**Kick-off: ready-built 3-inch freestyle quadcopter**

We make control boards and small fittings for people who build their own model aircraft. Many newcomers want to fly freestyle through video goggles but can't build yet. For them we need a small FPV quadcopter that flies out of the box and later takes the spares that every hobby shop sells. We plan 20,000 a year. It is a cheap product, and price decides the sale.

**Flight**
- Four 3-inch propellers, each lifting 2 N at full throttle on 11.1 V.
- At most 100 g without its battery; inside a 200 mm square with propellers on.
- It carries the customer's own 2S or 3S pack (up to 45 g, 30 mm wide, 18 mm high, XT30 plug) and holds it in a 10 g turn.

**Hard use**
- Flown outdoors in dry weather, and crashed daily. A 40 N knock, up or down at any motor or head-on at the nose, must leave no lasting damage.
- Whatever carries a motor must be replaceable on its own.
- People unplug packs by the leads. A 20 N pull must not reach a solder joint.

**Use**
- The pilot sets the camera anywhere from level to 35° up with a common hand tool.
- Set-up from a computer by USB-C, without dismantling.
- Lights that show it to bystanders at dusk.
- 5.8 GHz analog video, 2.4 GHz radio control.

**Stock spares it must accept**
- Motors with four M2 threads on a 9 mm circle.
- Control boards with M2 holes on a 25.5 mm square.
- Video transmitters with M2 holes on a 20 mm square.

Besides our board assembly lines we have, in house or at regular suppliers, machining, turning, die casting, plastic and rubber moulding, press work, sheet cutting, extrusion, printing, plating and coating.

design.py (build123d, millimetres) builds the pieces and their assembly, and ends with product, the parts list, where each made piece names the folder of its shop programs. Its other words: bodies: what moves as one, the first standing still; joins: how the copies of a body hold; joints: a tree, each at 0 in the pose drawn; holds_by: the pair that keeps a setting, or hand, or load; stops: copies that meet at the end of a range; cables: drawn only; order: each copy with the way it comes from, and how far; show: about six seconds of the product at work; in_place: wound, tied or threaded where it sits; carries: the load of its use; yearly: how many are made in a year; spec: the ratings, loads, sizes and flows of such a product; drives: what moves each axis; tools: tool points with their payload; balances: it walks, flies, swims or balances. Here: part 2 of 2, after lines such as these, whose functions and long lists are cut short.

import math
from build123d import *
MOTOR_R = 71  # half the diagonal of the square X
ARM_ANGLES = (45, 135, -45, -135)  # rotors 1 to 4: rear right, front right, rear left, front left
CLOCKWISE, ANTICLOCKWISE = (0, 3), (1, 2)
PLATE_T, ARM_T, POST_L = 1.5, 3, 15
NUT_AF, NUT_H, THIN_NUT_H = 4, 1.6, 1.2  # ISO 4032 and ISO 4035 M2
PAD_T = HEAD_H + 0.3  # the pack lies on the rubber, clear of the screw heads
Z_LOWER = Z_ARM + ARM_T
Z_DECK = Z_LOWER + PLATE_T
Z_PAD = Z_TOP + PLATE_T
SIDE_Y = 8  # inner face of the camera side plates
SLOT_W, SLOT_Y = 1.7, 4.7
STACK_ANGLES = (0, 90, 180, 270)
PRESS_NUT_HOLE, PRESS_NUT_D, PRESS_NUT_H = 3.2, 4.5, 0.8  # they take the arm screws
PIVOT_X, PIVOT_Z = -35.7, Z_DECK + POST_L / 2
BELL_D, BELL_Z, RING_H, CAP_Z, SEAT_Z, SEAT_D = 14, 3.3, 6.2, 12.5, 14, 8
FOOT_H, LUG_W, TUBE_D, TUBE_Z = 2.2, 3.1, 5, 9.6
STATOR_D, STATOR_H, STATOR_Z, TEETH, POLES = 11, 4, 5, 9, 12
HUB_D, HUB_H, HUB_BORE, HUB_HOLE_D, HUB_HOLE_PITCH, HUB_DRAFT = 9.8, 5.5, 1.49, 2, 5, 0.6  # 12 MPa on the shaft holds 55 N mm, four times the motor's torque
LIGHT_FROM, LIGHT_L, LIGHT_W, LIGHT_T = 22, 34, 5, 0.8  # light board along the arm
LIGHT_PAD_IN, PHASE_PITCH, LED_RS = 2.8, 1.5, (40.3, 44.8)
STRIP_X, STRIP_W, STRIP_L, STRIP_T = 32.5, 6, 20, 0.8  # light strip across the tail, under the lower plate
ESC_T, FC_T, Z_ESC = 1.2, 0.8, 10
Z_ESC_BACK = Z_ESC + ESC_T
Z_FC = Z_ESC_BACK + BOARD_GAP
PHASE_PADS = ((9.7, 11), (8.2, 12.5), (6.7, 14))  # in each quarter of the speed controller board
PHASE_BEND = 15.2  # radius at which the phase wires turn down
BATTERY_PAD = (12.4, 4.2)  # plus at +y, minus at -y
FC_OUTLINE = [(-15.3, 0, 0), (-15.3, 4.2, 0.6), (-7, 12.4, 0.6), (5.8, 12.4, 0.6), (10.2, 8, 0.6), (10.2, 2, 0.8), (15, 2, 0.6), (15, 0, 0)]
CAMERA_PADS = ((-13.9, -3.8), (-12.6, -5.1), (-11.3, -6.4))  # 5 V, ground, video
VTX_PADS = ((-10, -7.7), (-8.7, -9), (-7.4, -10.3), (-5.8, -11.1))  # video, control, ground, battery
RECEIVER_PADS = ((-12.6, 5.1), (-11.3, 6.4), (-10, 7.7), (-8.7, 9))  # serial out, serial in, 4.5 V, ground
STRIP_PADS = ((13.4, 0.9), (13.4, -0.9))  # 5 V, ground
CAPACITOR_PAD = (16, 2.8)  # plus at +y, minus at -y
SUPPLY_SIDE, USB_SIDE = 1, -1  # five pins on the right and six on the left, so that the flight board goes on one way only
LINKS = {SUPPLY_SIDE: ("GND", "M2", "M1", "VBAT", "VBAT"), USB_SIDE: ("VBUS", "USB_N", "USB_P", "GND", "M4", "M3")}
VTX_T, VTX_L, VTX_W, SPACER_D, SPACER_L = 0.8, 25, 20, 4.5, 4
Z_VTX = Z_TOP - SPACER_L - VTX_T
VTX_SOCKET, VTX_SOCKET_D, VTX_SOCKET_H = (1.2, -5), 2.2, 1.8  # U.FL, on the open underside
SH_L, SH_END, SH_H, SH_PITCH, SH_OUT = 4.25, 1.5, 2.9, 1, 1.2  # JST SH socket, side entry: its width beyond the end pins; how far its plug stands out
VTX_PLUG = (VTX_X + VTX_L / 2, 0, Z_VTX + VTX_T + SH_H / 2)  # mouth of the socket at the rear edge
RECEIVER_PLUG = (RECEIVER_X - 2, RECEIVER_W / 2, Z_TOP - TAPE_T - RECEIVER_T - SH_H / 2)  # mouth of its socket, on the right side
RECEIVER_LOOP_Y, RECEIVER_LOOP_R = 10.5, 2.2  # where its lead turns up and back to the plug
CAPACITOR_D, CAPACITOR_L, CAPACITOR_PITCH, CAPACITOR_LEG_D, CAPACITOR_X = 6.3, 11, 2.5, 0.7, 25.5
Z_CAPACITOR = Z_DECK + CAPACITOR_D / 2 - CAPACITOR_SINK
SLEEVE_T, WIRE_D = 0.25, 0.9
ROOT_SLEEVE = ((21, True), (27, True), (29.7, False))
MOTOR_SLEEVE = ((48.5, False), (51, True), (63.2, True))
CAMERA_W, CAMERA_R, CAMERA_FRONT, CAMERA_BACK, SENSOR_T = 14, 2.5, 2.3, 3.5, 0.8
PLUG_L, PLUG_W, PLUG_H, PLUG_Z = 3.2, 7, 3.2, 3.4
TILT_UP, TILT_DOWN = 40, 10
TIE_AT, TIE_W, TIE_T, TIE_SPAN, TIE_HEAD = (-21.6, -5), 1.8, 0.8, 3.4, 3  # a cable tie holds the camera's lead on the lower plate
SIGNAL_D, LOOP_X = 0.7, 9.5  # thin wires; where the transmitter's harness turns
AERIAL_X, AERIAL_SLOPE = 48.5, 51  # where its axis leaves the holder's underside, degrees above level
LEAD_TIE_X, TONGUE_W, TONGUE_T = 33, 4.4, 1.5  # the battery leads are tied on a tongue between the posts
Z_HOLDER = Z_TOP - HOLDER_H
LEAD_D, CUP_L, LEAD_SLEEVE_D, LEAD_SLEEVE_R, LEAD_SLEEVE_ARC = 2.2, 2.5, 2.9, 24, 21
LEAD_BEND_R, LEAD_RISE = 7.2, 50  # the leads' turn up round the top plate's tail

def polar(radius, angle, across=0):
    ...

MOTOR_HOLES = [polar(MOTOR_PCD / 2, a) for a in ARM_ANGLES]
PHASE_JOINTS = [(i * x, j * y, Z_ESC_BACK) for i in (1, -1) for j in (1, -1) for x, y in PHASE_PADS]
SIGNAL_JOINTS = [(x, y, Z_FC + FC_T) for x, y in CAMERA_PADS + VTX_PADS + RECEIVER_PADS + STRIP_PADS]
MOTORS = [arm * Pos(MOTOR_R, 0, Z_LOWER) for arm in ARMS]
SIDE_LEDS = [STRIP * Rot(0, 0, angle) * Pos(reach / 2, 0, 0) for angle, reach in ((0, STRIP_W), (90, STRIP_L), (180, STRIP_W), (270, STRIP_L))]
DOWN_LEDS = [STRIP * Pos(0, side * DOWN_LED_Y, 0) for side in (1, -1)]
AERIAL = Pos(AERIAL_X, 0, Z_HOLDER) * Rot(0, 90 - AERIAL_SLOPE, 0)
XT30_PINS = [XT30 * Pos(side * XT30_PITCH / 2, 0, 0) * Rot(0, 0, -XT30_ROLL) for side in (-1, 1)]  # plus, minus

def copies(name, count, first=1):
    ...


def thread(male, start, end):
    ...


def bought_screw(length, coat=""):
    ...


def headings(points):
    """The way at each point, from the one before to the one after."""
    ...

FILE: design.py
def cable(d, finish, points, bodies=None, ways=None):
    through = zip(bodies or ["frame"] * len(points), points, ways or headings(points))
    return {"d": d, "finish": finish, "through": [[body, list(Vector(p)), list(Vector(way).normalized())] for body, p, way in through]}


def on_arm(k, r, across, z):
    return (*polar(r, ARM_ANGLES[k], across), z)


def s_bend(start, end, way):
    """Points and ways of two equal arcs that leave and arrive along the same way."""
    chord = (end - start).normalized()
    return [start, (start + end) / 2, end], [way, 2 * way.dot(chord) * chord - way, way]


def phase_wire(k, phase):
    """From the speed controller's pad in an S-bend down to the light board."""
    sx, sy = (math.copysign(1, v) for v in polar(1, ARM_ANGLES[k]))
    x, y = PHASE_PADS[phase]
    start, end = sx * sy * (y - x) / math.sqrt(2), sx * sy * (phase - 1) * PHASE_PITCH
    high, low, out = Z_ESC_BACK + WIRE_D / 2, Z_LOWER + LIGHT_T + WIRE_D / 2, Vector(polar(1, ARM_ANGLES[k]))
    bend, ways = s_bend(Vector(on_arm(k, PHASE_BEND, start, high)), Vector(on_arm(k, ROOT_SLEEVE[0][0], end, low)), out)
    return cable(WIRE_D, "black rubber", [(sx * x, sy * y, high), *bend, on_arm(k, LIGHT_FROM + LIGHT_PAD_IN, end, low)], ways=[out, *ways, out])


def motor_lead(k, phase):
    """From the light board under the sleeve to the winding."""
    z = Z_LOWER + LIGHT_T + WIRE_D / 2
    return cable(WIRE_D, "black rubber", [on_arm(k, LIGHT_FROM + LIGHT_L - LIGHT_PAD_IN, (phase - 1) * PHASE_PITCH, z), on_arm(k, 58, (phase - 1) * 1.3, z),
                                          on_arm(k, MOTOR_SLEEVE[-1][0], (phase - 1) * 0.95, z), on_arm(k, MOTOR_R - 4.8, (phase - 1) * 0.92, z)])


def battery_lead(pole, finish, rise):
    """From its pad up on the aerial holder's tongue and under the tie, then through the top plate's notch to the plug."""
    side, pin, back = 1 - 2 * pole, XT30_PINS[pole], Vector(1, 0, 0)
    pad = Vector(BATTERY_PAD[0], side * BATTERY_PAD[1], Z_ESC_BACK + LEAD_D / 2)
    tie = Vector(LEAD_TIE_X, side * LEAD_D / 2, Z_HOLDER + TONGUE_T + LEAD_D / 2)
    climb, ways = s_bend(pad + 3 * back, tie - 2.5 * back, back)
    bend = [(pin * Pos(0, -LEAD_SLEEVE_R, -CUP_L) * Rot(-a, 0, 0) * Pos(0, LEAD_SLEEVE_R, 0)).position for a in (LEAD_SLEEVE_ARC, LEAD_SLEEVE_ARC / 2, 0)]
    turn, (run, lift) = tie + 1.6 * back, polar(1, LEAD_RISE)
    free = [turn + (LEAD_BEND_R * lift, side * 0.4, LEAD_BEND_R * (1 - run)), *rise, *bend]
    return cable(LEAD_D, finish, [pad, *climb, turn, *free], ways=[back, *ways, back, (run, side * 0.12, lift), *headings(free)[1:]])


def capacitor_leg(pole, finish):
    """Sleeved, from the bung past the rear grommet to the underside of its pad."""
    side, ahead = 1 - 2 * pole, Vector(-1, 0, 0)
    bung, pad = Vector(CAPACITOR_X, SLOT_Y + side * CAPACITOR_PITCH / 2, Z_CAPACITOR), Vector(CAPACITOR_PAD[0], side * CAPACITOR_PAD[1], Z_ESC - CAPACITOR_LEG_D / 2)
    bend, ways = s_bend(bung, pad - 1.5 * ahead, ahead)
    return cable(CAPACITOR_LEG_D, finish, [*bend, pad], ways=[*ways, ahead])


def camera_wire(k, finish):
    """From the flight board down under the tie, then up in a slack loop to the camera's socket."""
    ahead, lane, deck, top = Vector(-1, 0, 0), TIE_AT[1] - (k - 1) * SIGNAL_D, Z_DECK + SIGNAL_D / 2, Z_FC + FC_T + SIGNAL_D / 2
    plug = Vector(PIVOT_X + CAMERA_BACK + SENSOR_T + PLUG_L, -(k - 1) * 1.25, PIVOT_Z + PLUG_Z)
    bend, ways = s_bend(Vector(FC_OUTLINE[0][0], lane, top), Vector(TIE_AT[0] + TIE_W / 2, lane, deck), ahead)
    points = [(*CAMERA_PADS[k], top), *bend, (TIE_AT[0] - TIE_W / 2, lane, deck), (TIE_AT[0] - 3.9, lane + 0.7 - 0.3 * k, deck + 3), plug + (3, -0.5, -3), plug]
    return cable(SIGNAL_D, finish, points, ["frame"] * 6 + ["camera"] * 2, [s_bend(Vector(points[0]), bend[0], ahead)[1][1], *ways, ahead, Vector(0, 0.35, 1), Vector(0, 0.35, 1), ahead])


def vtx_wire(k, finish):
    """From the flight board back under the transmitter and up in a loop to its plug: slack for the top plate to lift 20 mm."""
    back, lane = Vector(1, 0, 0), (1.5 - k) * SH_PITCH
    plug, low = Vector(VTX_PLUG) + (SH_OUT, lane, 0), Z_FC + FC_T + 2.1
    x, y = VTX_PADS[k]
    radius = (plug.Z - low) / 2
    points = [(x, y, Z_FC + FC_T), (x + 0.3, y + 2.4, low + 0.4), (x + 7.5, lane, low), (LOOP_X, lane, low), (LOOP_X + radius, lane, low + radius), (LOOP_X, lane, plug.Z), plug]
    return cable(SIGNAL_D, finish, points, ways=[UP, (0.25, 1, 0), back, back, UP, -back, -back])


def receiver_wire(k, finish):
    """From the flight board back under the transmitter, out under the receiver and up in a loop to its plug: slack for the top plate to lift 20 mm."""
    back, out, high, lane = Vector(1, 0, 0), Vector(0, 1, 0), Z_FC + FC_T + 3.2, 3.7 + k * 0.9
    plug = Vector(RECEIVER_PLUG) + ((1.5 - k) * SH_PITCH, SH_OUT, 0)
    x, y = RECEIVER_PADS[k]
    low = plug.Z - 2 * RECEIVER_LOOP_R
    loop = [(plug.X, RECEIVER_LOOP_Y, low), (plug.X, RECEIVER_LOOP_Y + RECEIVER_LOOP_R, low + RECEIVER_LOOP_R), (plug.X, RECEIVER_LOOP_Y, plug.Z)]
    points = [(x, y, Z_FC + FC_T), (x + 3.2, y - 0.3, high), (-1, lane, high), (4, lane, high), (plug.X - RECEIVER_LOOP_Y + lane, lane, low), *loop, plug]
    return cable(SIGNAL_D, finish, points, ways=[UP, (1, -0.2, 0), back, back, back, out, UP, -out, -out])


def strip_wire(k, finish):
    """From the flight board over the rear grommet's nut, then down into the lower plate's middle slot and onto the light strip."""
    back, lane, high, low = Vector(1, 0, 0), (0.5 - k) * 0.9, Z_FC + FC_T + 3.8, Z_LOWER + SIGNAL_D / 2
    x, y = STRIP_PADS[k]
    bend, ways = s_bend(Vector(20.2, lane, high), Vector(30.8, lane, low), back)
    points = [(x, y, Z_FC + FC_T), (x + 3.8, lane, high), *bend, (STRIP_X - 0.5 + 1.8 * k, lane, low)]
    return cable(SIGNAL_D, finish, points, ways=[UP, back, *ways, back])


MOTOR = "brushless outrunner motor 1104, 4300 KV, 2S to 3S, shaft 1.5"
PROPELLER = "three-blade propeller 3016, 3 x 1.6 inch, balanced, T-mount push fit for a 1.5 shaft"
CAMERA_UNIT = "nano FPV camera 700 TVL, 5 V 0.5 W, with brass M2 threads in its side bosses"
VTX = "video transmitter 5.8 GHz 25 to 200 mW, 7 to 24 V, 20 x 20 mount, with six-way JST SH plug and lead"
AERIAL_UNIT = "sleeve dipole aerial 5.8 GHz with U.FL lead"
HEADERS = {side: f"pin header 1 x {len(nets)}, 1 mm pitch, 1 mm bar, 1 A a pin" for side, nets in LINKS.items()}
PIGTAIL = "XT30 male plug, 15 A lasting and 30 A in bursts, with 18 AWG silicone leads"
THREAD_LOCK, NYLON_PATCH = ", with thread lock patch", ", with nylon patch to DIN 267-28"
LAMINATE = {"material": "phenolic laminate", "finish": "#47474a plastic"}
TIE = {"bought": "cable tie 1.8 x 100, nylon", "material": "PA6", "finish": "black plastic"}
NUT = {"bought": "hexagon nut ISO 4032 M2, black nylon", "material": "PA6", "finish": "black plastic", "threads": [thread(False, (0, 0, 0), (0, 0, NUT_H))]}
SLEEVE = {"bought": "heat-shrink tube 8 mm 2:1, cut to length", "material": "polyolefin rubber", "finish": "#3e3e40 rubber", "flexible": True}
PROPS = {**{k: f"Propeller CW-{n + 1}" for n, k in enumerate(CLOCKWISE)}, **{k: f"Propeller CCW-{n + 1}" for n, k in enumerate(ANTICLOCKWISE)}}
SPIN = {f"rotor {k + 1}": -1 if k in CLOCKWISE else 1 for k in range(4)}
UP, DOWN = [0, 0, 1], [0, 0, -1]


def motor_fixed(k):
    return [f"Motor {part}-{k + 1}" for part in ("base", "stator", "winding")] + copies("Motor bearing outer ring", 2, 2 * k + 1)


def motor_turning(k):
    return ([f"Motor {part}-{k + 1}" for part in ("bell cap", "flux ring", "shaft", "washer", "clip")]
            + copies("Motor bearing inner ring", 2, 2 * k + 1) + copies("Motor magnet", POLES, POLES * k + 1))


SOLDER_JOINTS = copies("Solder joint", len(PHASE_JOINTS + SIGNAL_JOINTS))
STRIP_LEDS = copies("Side LED", len(SIDE_LEDS)) + copies("Down LED", len(DOWN_LEDS))
SUPPLY_PINS, HEADER_PINS = copies("Supply header pin", len(LINKS[SUPPLY_SIDE])), copies("Header pin", len(LINKS[USB_SIDE]))
CAMERA_PARTS = ["Camera case-1", "Camera lens-1", "Camera glass-1", "Camera sensor board-1"]

product = {
    "name": "3-inch FPV freestyle quadcopter",
    "yearly": 20000,
    "pieces": {
        "Arm": {"folder": "arm", "material": "aluminium 7075-T6", "finish": "black anodised"},
        "Clamp plate": {"folder": "clamp_plate", **LAMINATE},
        "Lower plate": {"folder": "lower_plate", **LAMINATE},
        "Top plate": {"folder": "top_plate", **LAMINATE},
        "Side plate": {"folder": "side_plate", **LAMINATE},
        "Battery pad": {"folder": "battery_pad", "material": "rubber EPDM", "finish": "#4c4c4e rubber"},
        "Battery band": {"folder": "battery_band", "material": "rubber NR", "finish": "#58585a rubber"},
        "Aerial holder": {"folder": "aerial_holder", "material": "TPU", "finish": "black plastic"},
        "Propeller CW": {"bought": PROPELLER + ", clockwise", "material": "PC", "finish": "clear black", "grams": 1.2},
        "Propeller CCW": {"bought": PROPELLER + ", anticlockwise", "material": "PC", "finish": "clear black", "grams": 1.2},
        "Light board": {"folder": "light_board", "material": "FR4", "finish": "black plastic"},
        "Light strip": {"folder": "light_strip", "material": "FR4", "finish": "black plastic"},
        "ESC board": {"folder": "esc_board", "material": "FR4", "finish": "black plastic"},
        "Flight board": {"folder": "flight_board", "material": "FR4", "finish": "black plastic"},
        "Motor base": {"bought": MOTOR, "material": "aluminium 6061", "finish": "aluminium", "grams": 0.65, "threads": [thread(False, (x, y, 0), (x, y, FOOT_H)) for x, y in MOTOR_HOLES]},
        "Motor stator": {"bought": MOTOR, "material": "electrical steel", "finish": "steel", "grams": 1.2},
        "Motor winding": {"bought": MOTOR, "material": "copper", "finish": "copper", "grams": 0.7},
        "Motor bearing outer ring": {"bought": MOTOR, "material": "bearing steel 100Cr6", "finish": "steel", "grams": 0.09},
        "Motor bearing inner ring": {"bought": MOTOR, "material": "bearing steel 100Cr6", "finish": "steel", "grams": 0.04},
        "Motor shaft": {"bought": MOTOR, "material": "stainless steel 420", "finish": "steel", "grams": 0.24},
        "Motor bell cap": {"bought": MOTOR, "material": "aluminium 6061", "finish": "aluminium", "grams": 0.7,
                           "threads": [thread(False, (side * HUB_HOLE_PITCH / 2, 0, SEAT_Z), (side * HUB_HOLE_PITCH / 2, 0, CAP_Z - 1)) for side in (1, -1)]},
        "Motor flux ring": {"bought": MOTOR, "material": "steel", "finish": "zinc steel", "grams": 0.9},
        "Motor magnet": {"bought": MOTOR, "material": "neodymium N52", "finish": "nickel", "grams": 0.08},
        "Motor washer": {"bought": MOTOR, "material": "brass", "finish": "brass", "grams": 0.006},
        "Motor clip": {"bought": MOTOR, "material": "spring steel", "finish": "blackened steel", "grams": 0.01},
        "Camera case": {"bought": CAMERA_UNIT, "material": "ABS", "finish": "black plastic", "grams": 0.8,
                        "threads": [thread(False, (0, side * SIDE_Y, 0), (0, side * (SIDE_Y - 3.3), 0)) for side in (1, -1)]},
        "Camera lens": {"bought": CAMERA_UNIT, "material": "aluminium", "finish": "black anodised", "grams": 0.9},
        "Camera glass": {"bought": CAMERA_UNIT, "material": "glass", "finish": "clear", "grams": 0.1},
        "Camera sensor board": {"bought": CAMERA_UNIT, "material": "FR4", "finish": "#e4dfd0 plastic", "grams": 0.6},
        "Side LED": {"bought": "white side-view LED 3.8 x 1.2 x 0.6, at least 1.5 cd at 20 mA, 120 degrees", "material": "PA6", "finish": "#f4efd6 plastic", "grams": 0.005},
        "Down LED": {"bought": "white top-view LED 3.5 x 2.8 x 0.7, at least 1.5 cd at 20 mA, 120 degrees", "material": "PA6", "finish": "#f4efd6 plastic", "grams": 0.01},
        "USB socket": {"bought": "upright USB-C socket for a circuit board, 16 pins, 8.8 high", "material": "stainless steel 304", "finish": "nickel", "grams": 0.6},
        "Supply header": {"bought": HEADERS[SUPPLY_SIDE], "material": "PA6", "finish": "black plastic", "grams": 0.01},
        "Supply header pin": {"bought": HEADERS[SUPPLY_SIDE], "material": "brass", "finish": "tin", "grams": 0.003},
        "Board header": {"bought": HEADERS[USB_SIDE], "material": "PA6", "finish": "black plastic", "grams": 0.01},
        "Header pin": {"bought": HEADERS[USB_SIDE], "material": "brass", "finish": "tin", "grams": 0.003},
        "Solder joint": {"bought": "cored solder wire SAC305, for one joint", "material": "tin", "finish": "tin", "grams": 0.008},
        "Capacitor": {"bought": "radial polymer capacitor 220 uF 25 V, 25 milliohm, 6.3 x 11", "material": "aluminium", "finish": "black plastic", "grams": 0.6},
        "Receiver": {"bought": "nano radio receiver 2.4 GHz, 4.5 V 0.1 A, serial output, ceramic aerial, with four-way JST SH plug and lead", "material": "FR4", "finish": "#2a2a2a plastic", "grams": 0.6},
        "Video transmitter": {"bought": VTX, "material": "FR4", "finish": "#2a2a2a plastic", "grams": 2.6},
        "Transmitter shield": {"bought": VTX, "material": "tinned steel", "finish": "tin", "grams": 0.4},
        "Aerial": {"bought": AERIAL_UNIT, "material": "brass", "finish": "black plastic", "grams": 0.9},
        "Aerial whip": {"bought": AERIAL_UNIT, "material": "copper", "finish": "tin", "grams": 0.012},
        "XT30 plug": {"bought": PIGTAIL, "material": "PA6", "finish": "#f7df3a plastic", "grams": 0.5},
        "XT30 pin": {"bought": PIGTAIL, "material": "brass", "finish": "gold", "grams": 0.3},
        "Lead sleeve": {"bought": PIGTAIL, "material": "polyolefin rubber", "finish": "black rubber", "grams": 0.05},
        "Root sleeve": {**SLEEVE, "grams": 0.06},
        "Motor sleeve": {**SLEEVE, "grams": 0.1},
        "Post": {"bought": "hexagon standoff M2 x 15, female-female, 4 across flats, nylon", "material": "PA6", "finish": "black plastic", "threads": [thread(False, (0, 0, 0), (0, 0, POST_L))]},
        "Grommet": {"bought": "damping grommet M2 for a 3 mm hole in a 1.2 mm board", "material": "silicone", "finish": "black rubber"},
        "Spacer": {"bought": "round standoff M2 x 4, tapped through, outside 4.5, nylon", "material": "PA6", "finish": "black plastic", "threads": [thread(False, (0, 0, 0), (0, 0, SPACER_L))]},
        "Press nut": {"bought": "knurled press nut M2 for 1.5 mm laminate", "material": "stainless steel 304", "finish": "steel", "threads": [thread(False, (0, 0, 0.2 - PLATE_T), (0, 0, PRESS_NUT_H))]},
        "Cable tie": TIE,
        "Lead tie": TIE,
        "Lock nut": {"bought": "thin hexagon nut ISO 4035 M2, black", "material": "steel", "finish": "blackened steel", "threads": [thread(False, (0, 0, 0), (0, 0, THIN_NUT_H))]},
        "Board nut": NUT,
        "Transmitter nut": NUT,
        "Camera screw": bought_screw(4, NYLON_PATCH),  # fitted dry: the patch spares the ABS case, and grips again after the tilt is reset
        "Motor screw": bought_screw(5, THREAD_LOCK),
        "Post screw": bought_screw(6),  # 4.5 mm deep in nylon, which grips it
        "Arm screw": bought_screw(7, THREAD_LOCK),
        "Transmitter screw": bought_screw(8),
        "Board screw": bought_screw(10, THREAD_LOCK),  # locked to the plate as a stud; the nylon nut is run down flush with its tip and only snugs the grommet
    },
    "bodies": {"frame": ["Lower plate-1"], "camera": CAMERA_PARTS + copies("Camera screw", 2), **{f"rotor {k + 1}": motor_turning(k) + [PROPS[k]] for k in range(4)}},
    "joins": [
        *[[nut, "Lower plate-1", "press"] for nut in copies("Press nut", 8)],
        *[[PROPS[k], f"Motor shaft-{k + 1}", "press"] for k in range(4)],
        *[[f"Light board-{k}", f"Arm-{k}", "glue"] for k in range(1, 5)],  # double-sided tape, which also insulates it from the arm
        *[[f"{name}-{k}", f"Arm-{k}", "press"] for name in ("Root sleeve", "Motor sleeve") for k in range(1, 5)],  # shrunk on
        *[[grommet, "ESC board-1", "snap"] for grommet in copies("Grommet", 4)],
        *[[f"Lead sleeve-{k}", f"XT30 pin-{k}", "press"] for k in (1, 2)],  # shrunk on
        *[[pin, board, "solder"] for pin in SUPPLY_PINS + HEADER_PINS for board in ("ESC board-1", "Flight board-1")],
        *[[side, plate, "press"] for side in copies("Side plate", 2) for plate in ("Lower plate-1", "Top plate-1")],
        ["Capacitor-1", "Lower plate-1", "glue"],  # a bead of silicone in the slot
        ["Receiver-1", "Top plate-1", "glue"],  # foam tape
        ["Light strip-1", "Lower plate-1", "glue"],  # double-sided tape
        *[[led, "Light strip-1", "solder"] for led in STRIP_LEDS],
        ["USB socket-1", "ESC board-1", "solder"],
        *[[joint, "ESC board-1" if k < len(PHASE_JOINTS) else "Flight board-1", "solder"] for k, joint in enumerate(SOLDER_JOINTS)],
        ["Battery pad-1", "Top plate-1", "glue"],  # self-adhesive
        *[["Aerial holder-1", post, "press"] for post in copies("Post", 2, 3)],
        ["Aerial-1", "Aerial holder-1", "press"],
        ["Cable tie-1", "Lower plate-1", "tie"],
        ["Lead tie-1", "Aerial holder-1", "tie"],
    ],
    "joints": [
        *[{"name": f"rotor {k + 1}", "type": "hinge", "on": "frame", "moves": f"rotor {k + 1}", "at": list(MOTORS[k].position), "axis": UP} for k in range(4)],
        {"name": "camera tilt", "type": "hinge", "on": "frame", "moves": "camera", "at": [PIVOT_X, 0, PIVOT_Z], "axis": [0, 1, 0], "range": [-TILT_DOWN, TILT_UP],
         "holds_by": ["Camera case-1", "Side plate-1"]},  # both side plates are clamped alike, and the screws turn with the camera
    ],
    "stops": [{"joint": "camera tilt", "at": TILT_UP, "between": ["Camera lens-1", "Top plate-1"]},
              {"joint": "camera tilt", "at": -TILT_DOWN, "between": ["Camera case-1", "Top plate-1"]}],
    # 4300 rpm a volt is 2.2 mN m an ampere: 4 A lasting, 6 A at full throttle, 33,000 rpm under the propeller on 3S.
    # Each rotor then lifts about 2 N; hovering with the pack asks 0.3 N and 2 mN m.
    "drives": [{"joint": f"rotor {k + 1}", "by": [f"Motor stator-{k + 1}", f"Motor flux ring-{k + 1}"], "rated": 0.009, "peak": 0.013, "speed": 33000 * 6} for k in range(4)],
    "tools": [{"on": "Battery pad-1", "at": [0, 0, Z_PAD + PAD_T], "payload_kg": 0.045}],  # the pack, under the two bands
    "balances": True,
    # Battery rail: 2S to 3S pack (7.4 to 12.6 V, 3 A in an average flight, 24 A for seconds at full throttle, not supplied) > XT30 > two 18 AWG leads,
    #   tied to the aerial holder > ESC board. The 220 uF capacitor across it keeps the ringing at plug-in under 14 V; every part on the rail bears 20 V or more.
    #   Four controllers > gate drivers > N-channel bridges, 15 A > three wires each > light board (two LEDs on the phases) > three motor leads > winding.
    #   Through the pin headers to the flight board, and on by a plugged lead to the video transmitter (0.2 A).
    # 5 V rail: step-down converter on the flight board, 2.5 A > camera (0.1 A), light strip (0.12 A, six LEDs, each with its own resistor), pads for a buzzer.
    # 4.5 V rail: from the 5 V rail or from USB, each through a diode, 0.3 A > receiver (0.1 A, plugged lead with two serial wires), 3.3 V regulator.
    # 3.3 V rails: 0.6 A on the flight board > microcontroller, gyroscope, text chip; 0.15 A on the ESC board > four controllers.
    # Video: camera > flight board (text chip) > transmitter > coaxial lead > aerial. One serial wire sets the channel.
    # No brakes or encoders: each controller reads the idle phase. The radio's switch or a lost link disarms the motors; pulling the XT30 is the hard stop.
    # Like its kind it has no fuse; the flight board measures the pack's voltage for the warning in the video.
    "cables": [
        battery_lead(0, "#e0382e plastic", [(43.6, 2.2, 27.4), (47.7, 2.5, 32.2), (52.4, 2.5, 35.8)]),
        battery_lead(1, "black rubber", [(43.8, -2.2, 27.4), (49.2, -2.6, 32.3)]),
        *[phase_wire(k, phase) for k in range(4) for phase in range(3)],
        *[motor_lead(k, phase) for k in range(4) for phase in range(3)],
        *[camera_wire(k, colour + " plastic") for k, colour in enumerate(("red", "black", "yellow"))],
        *[vtx_wire(k, colour + " plastic") for k, colour in enumerate(("yellow", "green", "black", "red"))],
        *[receiver_wire(k, colour + " plastic") for k, colour in enumerate(("white", "yellow", "red", "black"))],
        *[strip_wire(k, colour + " plastic") for k, colour in enumerate(("red", "black"))],
        *[capacitor_leg(pole, colour + " plastic") for pole, colour in enumerate(("red", "black"))],
        cable(1.1, "black rubber", [(VTX_SOCKET[0] + VTX_SOCKET_D / 2, VTX_SOCKET[1], Z_VTX - 1.1), (5, -5.3, Z_VTX - 1), (11, -7.8, 18.2), (18, -10, 19), (27, -10, 17.5), (35, -5.8, 13), (42, -1.2, 12.5),
                                    (AERIAL * Pos(0, 0, -2.5)).position, AERIAL.position]),
    ],
    "order": [
        {"put": ["Lower plate-1"]},
        {"put": copies("Press nut", 8), "from": UP, "travel": 10},
        *[step for k in range(1, 5) for step in (
            {"group": f"arm {k}", "steps": [{"put": [f"Arm-{k}"]}, {"put": [f"Light board-{k}"], "from": UP, "travel": 10},
                                            {"put": motor_fixed(k - 1) + motor_turning(k - 1), "from": UP, "travel": 25},
                                            {"put": copies("Motor screw", 4, 4 * k - 3), "from": DOWN, "travel": 10},
                                            {"put": [f"Motor sleeve-{k}", f"Root sleeve-{k}"], "in_place": "threaded"}]},
            {"put": [f"@arm {k}"], "from": list(polar(1, ARM_ANGLES[k - 1])) + [0], "travel": 30})],
        {"put": ["Clamp plate-1"], "from": DOWN, "travel": 10},
        {"put": copies("Arm screw", 8), "from": DOWN, "travel": 12},
        {"put": copies("Post", 4), "from": UP, "travel": 20},
        {"put": copies("Post screw", 4), "from": DOWN, "travel": 12},
        *[step for k in range(1, 5) for step in ({"put": [f"Board screw-{k}"], "from": DOWN, "travel": 15}, {"put": [f"Lock nut-{k}"], "from": UP, "travel": 12})],
        {"group": "control board", "steps": [{"put": ["ESC board-1"]}, {"put": ["USB socket-1"], "from": DOWN, "travel": 5},
                                             {"put": ["Supply header-1", *SUPPLY_PINS], "from": UP, "travel": 5},
                                             {"put": ["Board header-1", *HEADER_PINS], "from": UP, "travel": 5},
                                             {"put": ["Flight board-1"], "from": UP, "travel": 10},
                                             *[{"put": [f"Grommet-{k + 1}"], "from": list(polar(1, a)) + [0], "travel": 8} for k, a in enumerate(STACK_ANGLES)]]},
        {"put": ["@control board"], "from": UP, "travel": 25},
        {"put": copies("Board nut", 4), "from": UP, "travel": 12},
        {"put": ["Capacitor-1"], "from": UP, "travel": 20},  # its legs are soldered through the ESC board before that goes in
        {"group": "light strip", "steps": [{"put": ["Light strip-1"]}, {"put": STRIP_LEDS, "from": DOWN, "travel": 5}]},
        {"put": ["@light strip"], "from": DOWN, "travel": 10},  # its two wires go up through the middle slot
        {"put": SOLDER_JOINTS, "from": UP, "travel": 15},
        {"group": "camera cage", "steps": [{"put": CAMERA_PARTS},
                                           *[step for k, side in ((1, 1), (2, -1)) for step in ({"put": [f"Side plate-{k}"], "from": [0, side, 0], "travel": 10},
                                                                                                {"put": [f"Camera screw-{k}"], "from": [0, side, 0], "travel": 10})]]},
        {"put": ["@camera cage"], "from": UP, "travel": 25},
        {"put": ["Cable tie-1"], "in_place": "tied"},
        {"put": ["Aerial holder-1"], "from": UP, "travel": 12},
        {"put": ["Aerial-1", "Aerial whip-1"], "from": [math.cos(math.radians(AERIAL_SLOPE)), 0, math.sin(math.radians(AERIAL_SLOPE))], "travel": 15},
        {"put": ["XT30 plug-1", *copies("XT30 pin", 2), *copies("Lead sleeve", 2)], "from": UP, "travel": 20},  # its leads are soldered through the ESC board before that goes in
        {"put": ["Lead tie-1"], "in_place": "tied"},
        {"group": "top", "steps": [{"put": ["Top plate-1"]}, {"put": ["Battery pad-1"], "from": UP, "travel": 10}, {"put": ["Receiver-1"], "from": DOWN, "travel": 10},
                                   {"put": copies("Battery band", 2), "in_place": "threaded"},
                                   {"put": copies("Transmitter screw", 4), "from": UP, "travel": 12},
                                   {"put": copies("Spacer", 4), "from": DOWN, "travel": 10},
                                   {"put": ["Video transmitter-1", "Transmitter shield-1"], "from": DOWN, "travel": 10},
                                   {"put": copies("Transmitter nut", 4), "from": DOWN, "travel": 8}]},
        {"put": ["@top"], "from": UP, "travel": 20},  # transmitter, receiver and aerial are plugged in while it is held up
        {"put": copies("Post screw", 4, 5), "from": UP, "travel": 12},
        {"put": list(PROPS.values()), "from": UP, "travel": 12},
    ],
    "show": [{"move": {"camera tilt": 30}, "seconds": 1},
             {"light": True, "move": {name: 360 * way for name, way in SPIN.items()}, "seconds": 1.5},
             {"move": {name: 2520 * way for name, way in SPIN.items()}, "seconds": 3, "steady": True},
             {"move": {"camera tilt": 0, **{name: 2880 * way for name, way in SPIN.items()}}, "seconds": 1}],
    "carries": [{"on": ["Battery pad-1"], "newtons": 4.5}],  # a 45 g pack in a 10 g turn
    "spec": {"grams": 82, "volts": 11.1, "mates": [["Arm-1", "PCD 9"], ["Lower plate-1", "holes 25.5"], ["Top plate-1", "holes 20"]],
             "loads": [{"on": PROPS[k], "newtons": 2, "way": UP, "at": [*polar(MOTOR_R, ARM_ANGLES[k]), Z_LOWER + SEAT_Z + HUB_H]} for k in range(4)]},
}
